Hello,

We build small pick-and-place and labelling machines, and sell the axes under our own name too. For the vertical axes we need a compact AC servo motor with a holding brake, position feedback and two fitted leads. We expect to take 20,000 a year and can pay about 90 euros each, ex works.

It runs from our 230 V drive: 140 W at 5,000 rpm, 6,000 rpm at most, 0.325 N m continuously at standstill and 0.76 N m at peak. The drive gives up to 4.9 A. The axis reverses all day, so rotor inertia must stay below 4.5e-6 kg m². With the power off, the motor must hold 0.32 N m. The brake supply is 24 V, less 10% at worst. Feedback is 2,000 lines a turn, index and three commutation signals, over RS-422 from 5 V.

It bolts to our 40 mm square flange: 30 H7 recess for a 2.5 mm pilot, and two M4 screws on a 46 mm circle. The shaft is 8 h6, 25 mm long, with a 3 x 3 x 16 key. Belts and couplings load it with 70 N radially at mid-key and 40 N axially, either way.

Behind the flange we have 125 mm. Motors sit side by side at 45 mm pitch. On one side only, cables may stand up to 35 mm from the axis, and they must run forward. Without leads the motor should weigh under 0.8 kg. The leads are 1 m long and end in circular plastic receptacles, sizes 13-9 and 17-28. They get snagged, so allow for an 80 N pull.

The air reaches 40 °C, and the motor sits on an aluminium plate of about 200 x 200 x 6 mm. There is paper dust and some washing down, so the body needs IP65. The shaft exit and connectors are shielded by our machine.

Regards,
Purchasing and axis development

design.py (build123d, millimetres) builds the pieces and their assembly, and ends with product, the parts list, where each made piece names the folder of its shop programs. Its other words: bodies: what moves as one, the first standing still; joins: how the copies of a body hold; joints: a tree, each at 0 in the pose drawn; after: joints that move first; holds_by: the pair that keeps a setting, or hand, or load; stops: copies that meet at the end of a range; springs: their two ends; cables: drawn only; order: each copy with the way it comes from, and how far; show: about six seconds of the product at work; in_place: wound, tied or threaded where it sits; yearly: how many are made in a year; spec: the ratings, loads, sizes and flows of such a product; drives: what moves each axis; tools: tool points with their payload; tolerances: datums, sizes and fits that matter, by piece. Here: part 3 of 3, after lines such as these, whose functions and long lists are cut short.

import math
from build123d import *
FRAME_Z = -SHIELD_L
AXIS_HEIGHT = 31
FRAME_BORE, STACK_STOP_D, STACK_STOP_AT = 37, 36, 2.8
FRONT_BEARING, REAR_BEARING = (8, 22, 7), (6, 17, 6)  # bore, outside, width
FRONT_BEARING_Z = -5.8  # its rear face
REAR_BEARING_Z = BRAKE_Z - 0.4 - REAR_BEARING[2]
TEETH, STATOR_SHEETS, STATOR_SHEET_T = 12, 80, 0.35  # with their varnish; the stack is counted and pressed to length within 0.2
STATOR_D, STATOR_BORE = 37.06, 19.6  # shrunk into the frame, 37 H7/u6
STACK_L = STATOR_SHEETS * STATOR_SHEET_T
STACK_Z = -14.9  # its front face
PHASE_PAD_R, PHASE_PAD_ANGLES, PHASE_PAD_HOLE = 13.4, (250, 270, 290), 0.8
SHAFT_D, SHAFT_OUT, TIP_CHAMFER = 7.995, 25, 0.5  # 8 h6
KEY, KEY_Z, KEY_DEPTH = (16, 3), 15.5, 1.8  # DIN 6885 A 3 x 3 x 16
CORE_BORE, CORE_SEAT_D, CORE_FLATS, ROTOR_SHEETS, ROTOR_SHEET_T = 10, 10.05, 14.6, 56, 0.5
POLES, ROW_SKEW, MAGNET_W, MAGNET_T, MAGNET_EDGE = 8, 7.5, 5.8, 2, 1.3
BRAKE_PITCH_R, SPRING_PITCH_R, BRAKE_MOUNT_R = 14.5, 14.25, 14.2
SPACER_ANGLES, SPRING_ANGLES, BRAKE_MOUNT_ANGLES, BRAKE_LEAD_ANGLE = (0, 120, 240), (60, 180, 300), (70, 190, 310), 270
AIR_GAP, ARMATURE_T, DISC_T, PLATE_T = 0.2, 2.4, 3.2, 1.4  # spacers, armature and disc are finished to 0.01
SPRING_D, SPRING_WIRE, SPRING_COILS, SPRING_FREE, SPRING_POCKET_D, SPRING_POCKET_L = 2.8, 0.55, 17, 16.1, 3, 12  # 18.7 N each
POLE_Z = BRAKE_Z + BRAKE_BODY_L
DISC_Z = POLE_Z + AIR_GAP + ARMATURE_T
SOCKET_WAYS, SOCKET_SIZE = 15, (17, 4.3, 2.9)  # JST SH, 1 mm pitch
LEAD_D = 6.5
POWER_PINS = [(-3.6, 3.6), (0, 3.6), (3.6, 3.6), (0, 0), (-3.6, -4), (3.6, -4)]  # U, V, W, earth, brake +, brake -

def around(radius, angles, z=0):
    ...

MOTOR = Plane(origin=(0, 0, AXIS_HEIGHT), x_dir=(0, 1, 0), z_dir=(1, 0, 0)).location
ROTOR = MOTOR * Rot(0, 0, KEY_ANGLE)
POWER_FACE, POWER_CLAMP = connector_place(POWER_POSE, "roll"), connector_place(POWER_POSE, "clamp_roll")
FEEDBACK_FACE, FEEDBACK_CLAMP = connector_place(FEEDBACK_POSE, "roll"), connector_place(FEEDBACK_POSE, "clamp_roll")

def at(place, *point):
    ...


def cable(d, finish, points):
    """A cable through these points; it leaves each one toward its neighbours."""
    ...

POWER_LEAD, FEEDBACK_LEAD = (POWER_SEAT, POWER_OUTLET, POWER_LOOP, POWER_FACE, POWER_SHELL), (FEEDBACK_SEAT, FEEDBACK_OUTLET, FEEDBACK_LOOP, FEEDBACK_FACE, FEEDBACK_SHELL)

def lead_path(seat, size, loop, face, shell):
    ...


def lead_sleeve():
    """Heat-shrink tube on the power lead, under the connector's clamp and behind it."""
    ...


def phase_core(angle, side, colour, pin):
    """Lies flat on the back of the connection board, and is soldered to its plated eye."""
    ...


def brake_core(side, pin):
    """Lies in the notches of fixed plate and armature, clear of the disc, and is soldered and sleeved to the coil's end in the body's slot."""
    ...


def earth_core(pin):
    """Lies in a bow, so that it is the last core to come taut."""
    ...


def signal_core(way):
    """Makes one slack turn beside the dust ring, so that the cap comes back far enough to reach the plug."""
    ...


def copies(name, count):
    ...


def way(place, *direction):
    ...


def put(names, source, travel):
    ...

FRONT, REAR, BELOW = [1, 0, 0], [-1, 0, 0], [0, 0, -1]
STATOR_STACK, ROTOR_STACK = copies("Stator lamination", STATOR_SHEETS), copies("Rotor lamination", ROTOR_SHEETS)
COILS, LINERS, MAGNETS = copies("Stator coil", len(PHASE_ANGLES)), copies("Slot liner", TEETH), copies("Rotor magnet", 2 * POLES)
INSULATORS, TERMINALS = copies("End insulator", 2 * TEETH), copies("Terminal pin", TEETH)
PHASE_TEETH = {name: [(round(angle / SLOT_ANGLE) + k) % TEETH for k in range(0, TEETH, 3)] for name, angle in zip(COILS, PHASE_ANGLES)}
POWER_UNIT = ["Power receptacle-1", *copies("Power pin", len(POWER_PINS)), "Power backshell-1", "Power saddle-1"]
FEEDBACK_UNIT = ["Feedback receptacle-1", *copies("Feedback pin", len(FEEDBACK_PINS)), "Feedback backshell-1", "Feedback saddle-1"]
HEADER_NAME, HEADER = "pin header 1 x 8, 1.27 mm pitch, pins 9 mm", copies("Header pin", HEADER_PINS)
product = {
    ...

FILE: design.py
    # Every screw without a lock washer, and the set screw, goes in with thread-locker, which is not listed
    # The rear seam, which the cores' notch crosses, and the power outlet's gasket over it are bedded in liquid gasket, which is not drawn
    "joins": [
        *[[a, b, "glue"] for a, b in zip(STATOR_STACK, STATOR_STACK[1:])],  # bonding varnish
        *[[sheet, "Stator frame-1", "press"] for sheet in STATOR_STACK],  # shrunk on at 230 C, which also shuts the chain's joints
        *[[name, STATOR_STACK[STATOR_SHEETS // 2], "glue"] for name in LINERS],  # impregnating resin, which bonds liners and coils along the whole stack
        *[[name, INSULATORS[end + k], "tie"] for name, teeth in PHASE_TEETH.items() for k in teeth for end in (0, TEETH)],
        *[[name, insulator, "press"] for name, insulator in zip(TERMINALS, INSULATORS[TEETH:])],
        *[[name, TERMINALS[k], "solder"] for name, teeth in PHASE_TEETH.items() for k in (teeth[0], teeth[-1])],
        *[[name, "Connection board-1", "solder"] for name in TERMINALS],  # six carry the phases, and all twelve the board
        *[[f"End paper-{1 + k // TEETH}", name, "glue"] for k, name in enumerate(INSULATORS)],  # by the impregnating resin
        # The bearings' outer rings need no join: the front one is shut in by lip, shim and circlip, and the rear one floats.
        *[[name, "Shaft-1", "press"] for name in (*ROTOR_STACK, *copies("Balance plate", 2), "Front bearing inner ring-1", "Rear bearing inner ring-1", "Output key-1")],
        ["Brake hub-1", "Shaft-1", "glue"],  # retaining compound; the key takes the torque
        *[[name, ROTOR_STACK[ROTOR_SHEETS // 4 + ROTOR_SHEETS // 2 * (k // POLES)], "glue"] for k, name in enumerate(MAGNETS)],  # to every lamination under it
        *[["Magnet wrap-1", name, "glue"] for name in copies("Balance plate", 2)],  # the tape's epoxy
        ["Circlip-1", "Front shield-1", "snap"],
        ["Brake coil-1", "Brake body-1", "glue"],  # potted in epoxy
        ["Reticle-1", "Photodiode array-1", "glue"],
        ["Code disc-1", "Disc hub-1", "glue"],  # centred under a microscope, with its index at a fixed angle to the set screw
        *[[name, "Detector board-1", "solder"] for name in (*HEADER, "Photodiode array-1")],
        *[[name, "Main board-1", "solder"] for name in ("Header socket-1", "Emitter-1", "Lead socket-1", *copies("Line driver", 2))],  # the drivers' capacitors and the emitter's resistor are not drawn
        ["Rating label-1", "Stator frame-1", "glue"], ["Name label-1", "Stator frame-1", "glue"], ["Cap label-1", "Encoder cap-1", "glue"],
    ],
    "joints": [
        {"name": "shaft", "type": "hinge", "on": "frame", "moves": "rotor", "at": [0, 0, AXIS_HEIGHT], "axis": FRONT, "after": {"brake": AIR_GAP, "disc float": AIR_GAP / 2}},
        {"name": "brake", "type": "slide", "on": "frame", "moves": "armature", "at": [POLE_Z, 0, AXIS_HEIGHT], "axis": REAR, "range": [0, AIR_GAP]},  # the coil pulls, the springs return
        {"name": "disc float", "type": "slide", "on": "rotor", "moves": "brake disc", "at": [DISC_Z, 0, AXIS_HEIGHT], "axis": REAR, "range": [0, AIR_GAP], "after": {"brake": AIR_GAP},
         "holds_by": ["Friction disc-1", "Armature-1"]},
    ],
    "stops": [
        {"joint": "brake", "at": 0, "between": ["Armature-1", "Friction disc-1"]},
        {"joint": "brake", "at": AIR_GAP, "between": ["Armature-1", "Brake body-1"]},
        {"joint": "disc float", "at": 0, "between": ["Friction disc-1", "Fixed plate-1"]},
        {"joint": "disc float", "at": AIR_GAP, "between": ["Friction disc-1", "Armature-1"]},
    ],
    "springs": [{"copy": f"Brake spring-{k + 1}", "from": ["frame", list(at(MOTOR, x, y, POLE_Z - SPRING_POCKET_L))], "to": ["armature", list(at(MOTOR, x, y, POLE_Z + AIR_GAP))]}
                for k, (x, y, _) in enumerate(around(SPRING_PITCH_R, SPRING_ANGLES))],
    # Shaft: 272 turns a phase on 8 poles, with the magnets at 100 C, give 0.328 N m at 1.85 A and 0.82 N m at 4.9 A (amplitudes);
    # at the top speed of 6,000 rpm the back voltage is 82 V a phase, of the 187 V that the drive has.
    # Heat, at stall torque in air of 40 C on a 200 x 200 x 6 aluminium plate (1.4 K/W): 32 W of hot winding, 7 W of brake and 1 W of encoder
    # bring the body to 96 C and the winding to 116 C, of the 155 C of class F. The encoder's parts are rated for 105 C or more.
    # Insulation: 2.2 mm along the liners' cuffs to the stack, and a paper, a wall or 1.5 mm and more of air to all other metal; the stator is vacuum-impregnated.
    # Brake: 56 N of springs on two faces at 11.5 mm radius hold 0.58 N m with a friction of 0.45, and 0.35 with 0.27, for a rating of 0.32.
    # At 21.6 V and 110 C the coil pulls 104 N across the new gap of 0.2, and 65 N across a worn one of 0.3. Braked, the shaft has 1 degree of play.
    # Encoder: light within 1.5 degrees blurs by 0.010 across the gap of 0.2, on lines of 0.028 pitch. Heat closes the gap by 0.06; thrust only opens it.
    "drives": [{"joint": "shaft", "by": ["Stator coil-1", "Rotor magnet-1"], "rated": 0.325, "peak": 0.76, "speed": 36000, "brake": True}],
    "tools": [{"on": "Shaft-1", "at": [KEY_Z, 0, AXIS_HEIGHT], "payload_kg": 7}],  # 70 N radial
    # Rails, all from the separate drive, which fuses them and holds the stop circuit (it slows the shaft, cuts the phases and drops the brake):
    #   230 V three-phase PWM, 1.85 A rated, 4.9 A peak: power pins 1 to 3, 0.5 mm2 cores, connection board, terminal pins, three windings of four coils in star.
    #   Protective earth: power pin 5, 0.5 mm2 core, lug on its own screw in the rear housing.
    #   24 V DC, 0.37 A, from the drive's brake relay and its clamp diode: power pins 7 and 9, 0.25 mm2 cores, brake coil.
    #   5 V DC, 0.2 A: feedback lead, plug, main board (emitter, two RS-422 drivers), header, detector board.
    #   A, B, Z, U, V and W go back as six twisted pairs of 0.08 mm2 in the shielded feedback lead.
    # Each lead comes as a tested harness, with its seal threaded on and its ring crimped. The power lead's cores run unbroken to board, brake coil and lug;
    # the feedback lead's plug goes in through the cap's window.
    "cables": [
        *[cable(LEAD_D, "black rubber", lead_path(*lead)) for lead in (POWER_LEAD, FEEDBACK_LEAD)], lead_sleeve(),
        *[phase_core(*phase) for phase in zip(PHASE_PAD_ANGLES, (1, 0, -1), ("red plastic", "white plastic", "black plastic"), POWER_PINS)],
        earth_core(POWER_PINS[3]), brake_core(-1, POWER_PINS[4]), brake_core(1, POWER_PINS[5]),
        *[signal_core(k) for k in range(SOCKET_WAYS)],
    ],
    "order": [
        {"group": "rotor", "steps": [
            {"put": ["Shaft-1"]},
            *[put(name, FRONT, 75) for name in ("Balance plate-1", *ROTOR_STACK[:ROTOR_SHEETS // 2])], *[put(MAGNETS[k:POLES:2], FRONT, 75) for k in (0, 1)],  # north, then south poles
            *[put(name, FRONT, 60) for name in ROTOR_STACK[ROTOR_SHEETS // 2:]], *[put(MAGNETS[POLES + k::2], FRONT, 60) for k in (0, 1)], put("Balance plate-2", FRONT, 45),
            {"put": ["Magnet wrap-1"], "in_place": "wound"},
            put("Hub key-1", way(ROTOR, 1, 0, 0), 12), put("Brake hub-1", REAR, 55)]},
        {"group": "stator", "steps": [
            {"put": STATOR_STACK[:1]},
            *[put(name, REAR, 5) for name in STATOR_STACK[1:]],
            put(LINERS, REAR, 35), *[put(name, FRONT if k < TEETH else REAR, 6) for k, name in enumerate(INSULATORS)], put(TERMINALS, REAR, 5),
            *[{"put": [name], "in_place": "wound"} for name in COILS],  # with the chain opened out on its hinges, so that the nozzles pass between the teeth; drawn shut
            put("End paper-1", FRONT, 5), put("End paper-2", REAR, 5), put("Connection board-1", REAR, 5), put("Stator frame-1", FRONT, 45)]},
        {"group": "brake", "steps": [
            {"put": ["Brake body-1"]}, put("Brake coil-1", FRONT, 19), put(copies("Brake spring", 3), FRONT, 14), put("Armature-1", FRONT, 6),
            put(copies("Brake spacer", 3), FRONT, 8), put("Friction disc-1", FRONT, 8), put("Fixed plate-1", FRONT, 5), put(copies("Plate screw", 3), FRONT, 15)]},
        {"group": "housing", "steps": [{"put": ["Rear housing-1"]}, put("Wave washer-1", FRONT, 52)]},
        {"group": "detector", "steps": [{"put": ["Detector board-1"]}, put(["Board header-1", *HEADER], REAR, 5), put("Photodiode array-1", REAR, 5), put("Reticle-1", REAR, 5)]},
        {"group": "code wheel", "steps": [{"put": ["Disc hub-1"]}, put("Code disc-1", FRONT, 5)]},
        {"group": "main board", "steps": [{"put": ["Main board-1"]}, put(["Emitter-1", "Header socket-1"], FRONT, 5), put(["Lead socket-1", "Lead plug-1", *copies("Line driver", 2)], REAR, 5)]},
        {"group": "front end", "steps": [
            {"put": ["Front shield-1"]},
            put(["Front bearing inner ring-1", "Front bearing outer ring-1"], REAR, 15), put("Bearing shim-1", REAR, 8), put("Circlip-1", REAR, 8), put("Body O-ring-1", REAR, 5)]},
        {"put": ["@rotor"]},  # the motor is built on its shaft, which the nest backs for both bearings, so that no press force passes through balls
        put("@front end", FRONT, 40),  # the shaft stands on its rear end, and a sleeve through the shield presses on the inner ring
        put("@stator", REAR, 100),  # from here on the shaft stands on its tip, and the shield hangs clear of the nest
        put("@brake", REAR, 55),  # released and in full view, while the shaft is turned until the spline enters; then the power lead's cores are soldered
        put(["Rear bearing inner ring-1", "Rear bearing outer ring-1"], REAR, 25),
        put("@housing", REAR, 65), put(copies("Brake screw", 3), REAR, 15),  # it slides over the outer ring without force; a guide rod in one screw hole clocks the brake
        put(copies("Tie washer", 2), REAR, 45), put(copies("Tie screw", 2), REAR, 95),
        put("Encoder base-1", REAR, 18), put(copies("Base screw", 2), REAR, 18), put("@detector", REAR, 15), put(copies("Detector screw", 2), REAR, 15),
        put("@code wheel", REAR, 14), put("Set screw-1", way(ROTOR, 1, 0, 0), 20),  # the hub slides on the plain shaft until the disc lies on the gap's foil
        put("Dust ring-1", REAR, 16), put("@main board", REAR, 10), put(copies("Board screw", 2), REAR, 18),
        # Phasing: a key through the dust ring's window eases the set screw and holds the hub, direct current in U and V turns the released rotor to its pole,
        # and the screw is tightened on the foil again. The base's slots trim the last degrees against the back voltage.
        put("Cap O-ring-1", REAR, 22), put("Encoder cap-1", REAR, 22), put(copies("Cap screw", 4), REAR, 28),
        put("Earth lug-1", BELOW, 5), put("Earth washer-1", BELOW, 5), put("Earth screw-1", BELOW, 8),
        put(["Power outlet seal-1", "Feedback outlet seal-1"], BELOW, 8), put(copies("Crimp ring", 2), BELOW, 10), put(["Power outlet-1", "Feedback outlet-1"], BELOW, 14), put(copies("Outlet screw", 4), BELOW, 18),
        put("Output key-1", way(ROTOR, 1, 0, 0), 6), put("Rating label-1", [0, 0, 1], 5), put("Name label-1", [0, -1, 0], 5), put("Cap label-1", REAR, 5),
        put(POWER_UNIT, way(POWER_FACE, 0, 0, -1), 20), put(copies("Clamp screw", 4)[:2], way(POWER_CLAMP, 0, 1, 0), 15),
        put(FEEDBACK_UNIT, way(FEEDBACK_FACE, 0, 0, -1), 20), put(copies("Clamp screw", 4)[2:], way(FEEDBACK_CLAMP, 0, 1, 0), 15),
    ],
    "show": [
        {"move": {"brake": AIR_GAP}, "seconds": 0.5}, {"move": {"disc float": AIR_GAP / 2}, "seconds": 0.2},
        {"move": {"shaft": 720}, "seconds": 2}, {"move": {"shaft": 630}, "seconds": 0.8}, {"move": {"shaft": 0}, "seconds": 2},
        {"move": {"disc float": 0}, "seconds": 0.2}, {"move": {"brake": 0}, "seconds": 0.5},
    ],
    "tolerances": {
        "Stator frame": {"features": [{"at": [FRAME_BORE / 2, 0, STACK_Z - STACK_L / 2 - FRAME_Z], "size": "H7"}]},
        "Stator lamination": {"features": [{"at": [STATOR_D / 2, 0, STATOR_SHEET_T / 2], "size": [0, 0.016]}]},  # 37 u6
        "Shaft": {"features": [{"at": [0, FRONT_BEARING[0] / 2, FRONT_BEARING_Z + FRONT_BEARING[2] / 2], "size": [-0.004, 0.002]},  # 8 k5, 8.001 to 8.007
                               {"at": [0, REAR_BEARING[0] / 2, REAR_BEARING_Z + REAR_BEARING[2] / 2], "size": [-0.004, 0.001]}]},  # 6 k5, 6.001 to 6.006
    },
    "spec": {"grams": 680, "volts": 230, "watts": 140, "mates": [["Front shield-1", "PCD 46"]],
             "loads": [{"on": "Shaft-1", "newtons": 70, "way": [0, 0, -1], "at": [KEY_Z, 0, AXIS_HEIGHT]}, {"on": "Shaft-1", "newtons": 40, "way": REAR, "at": [SHAFT_OUT, 0, AXIS_HEIGHT]},
                       {"joint": "shaft", "newton_metres": 0.76}]},
}
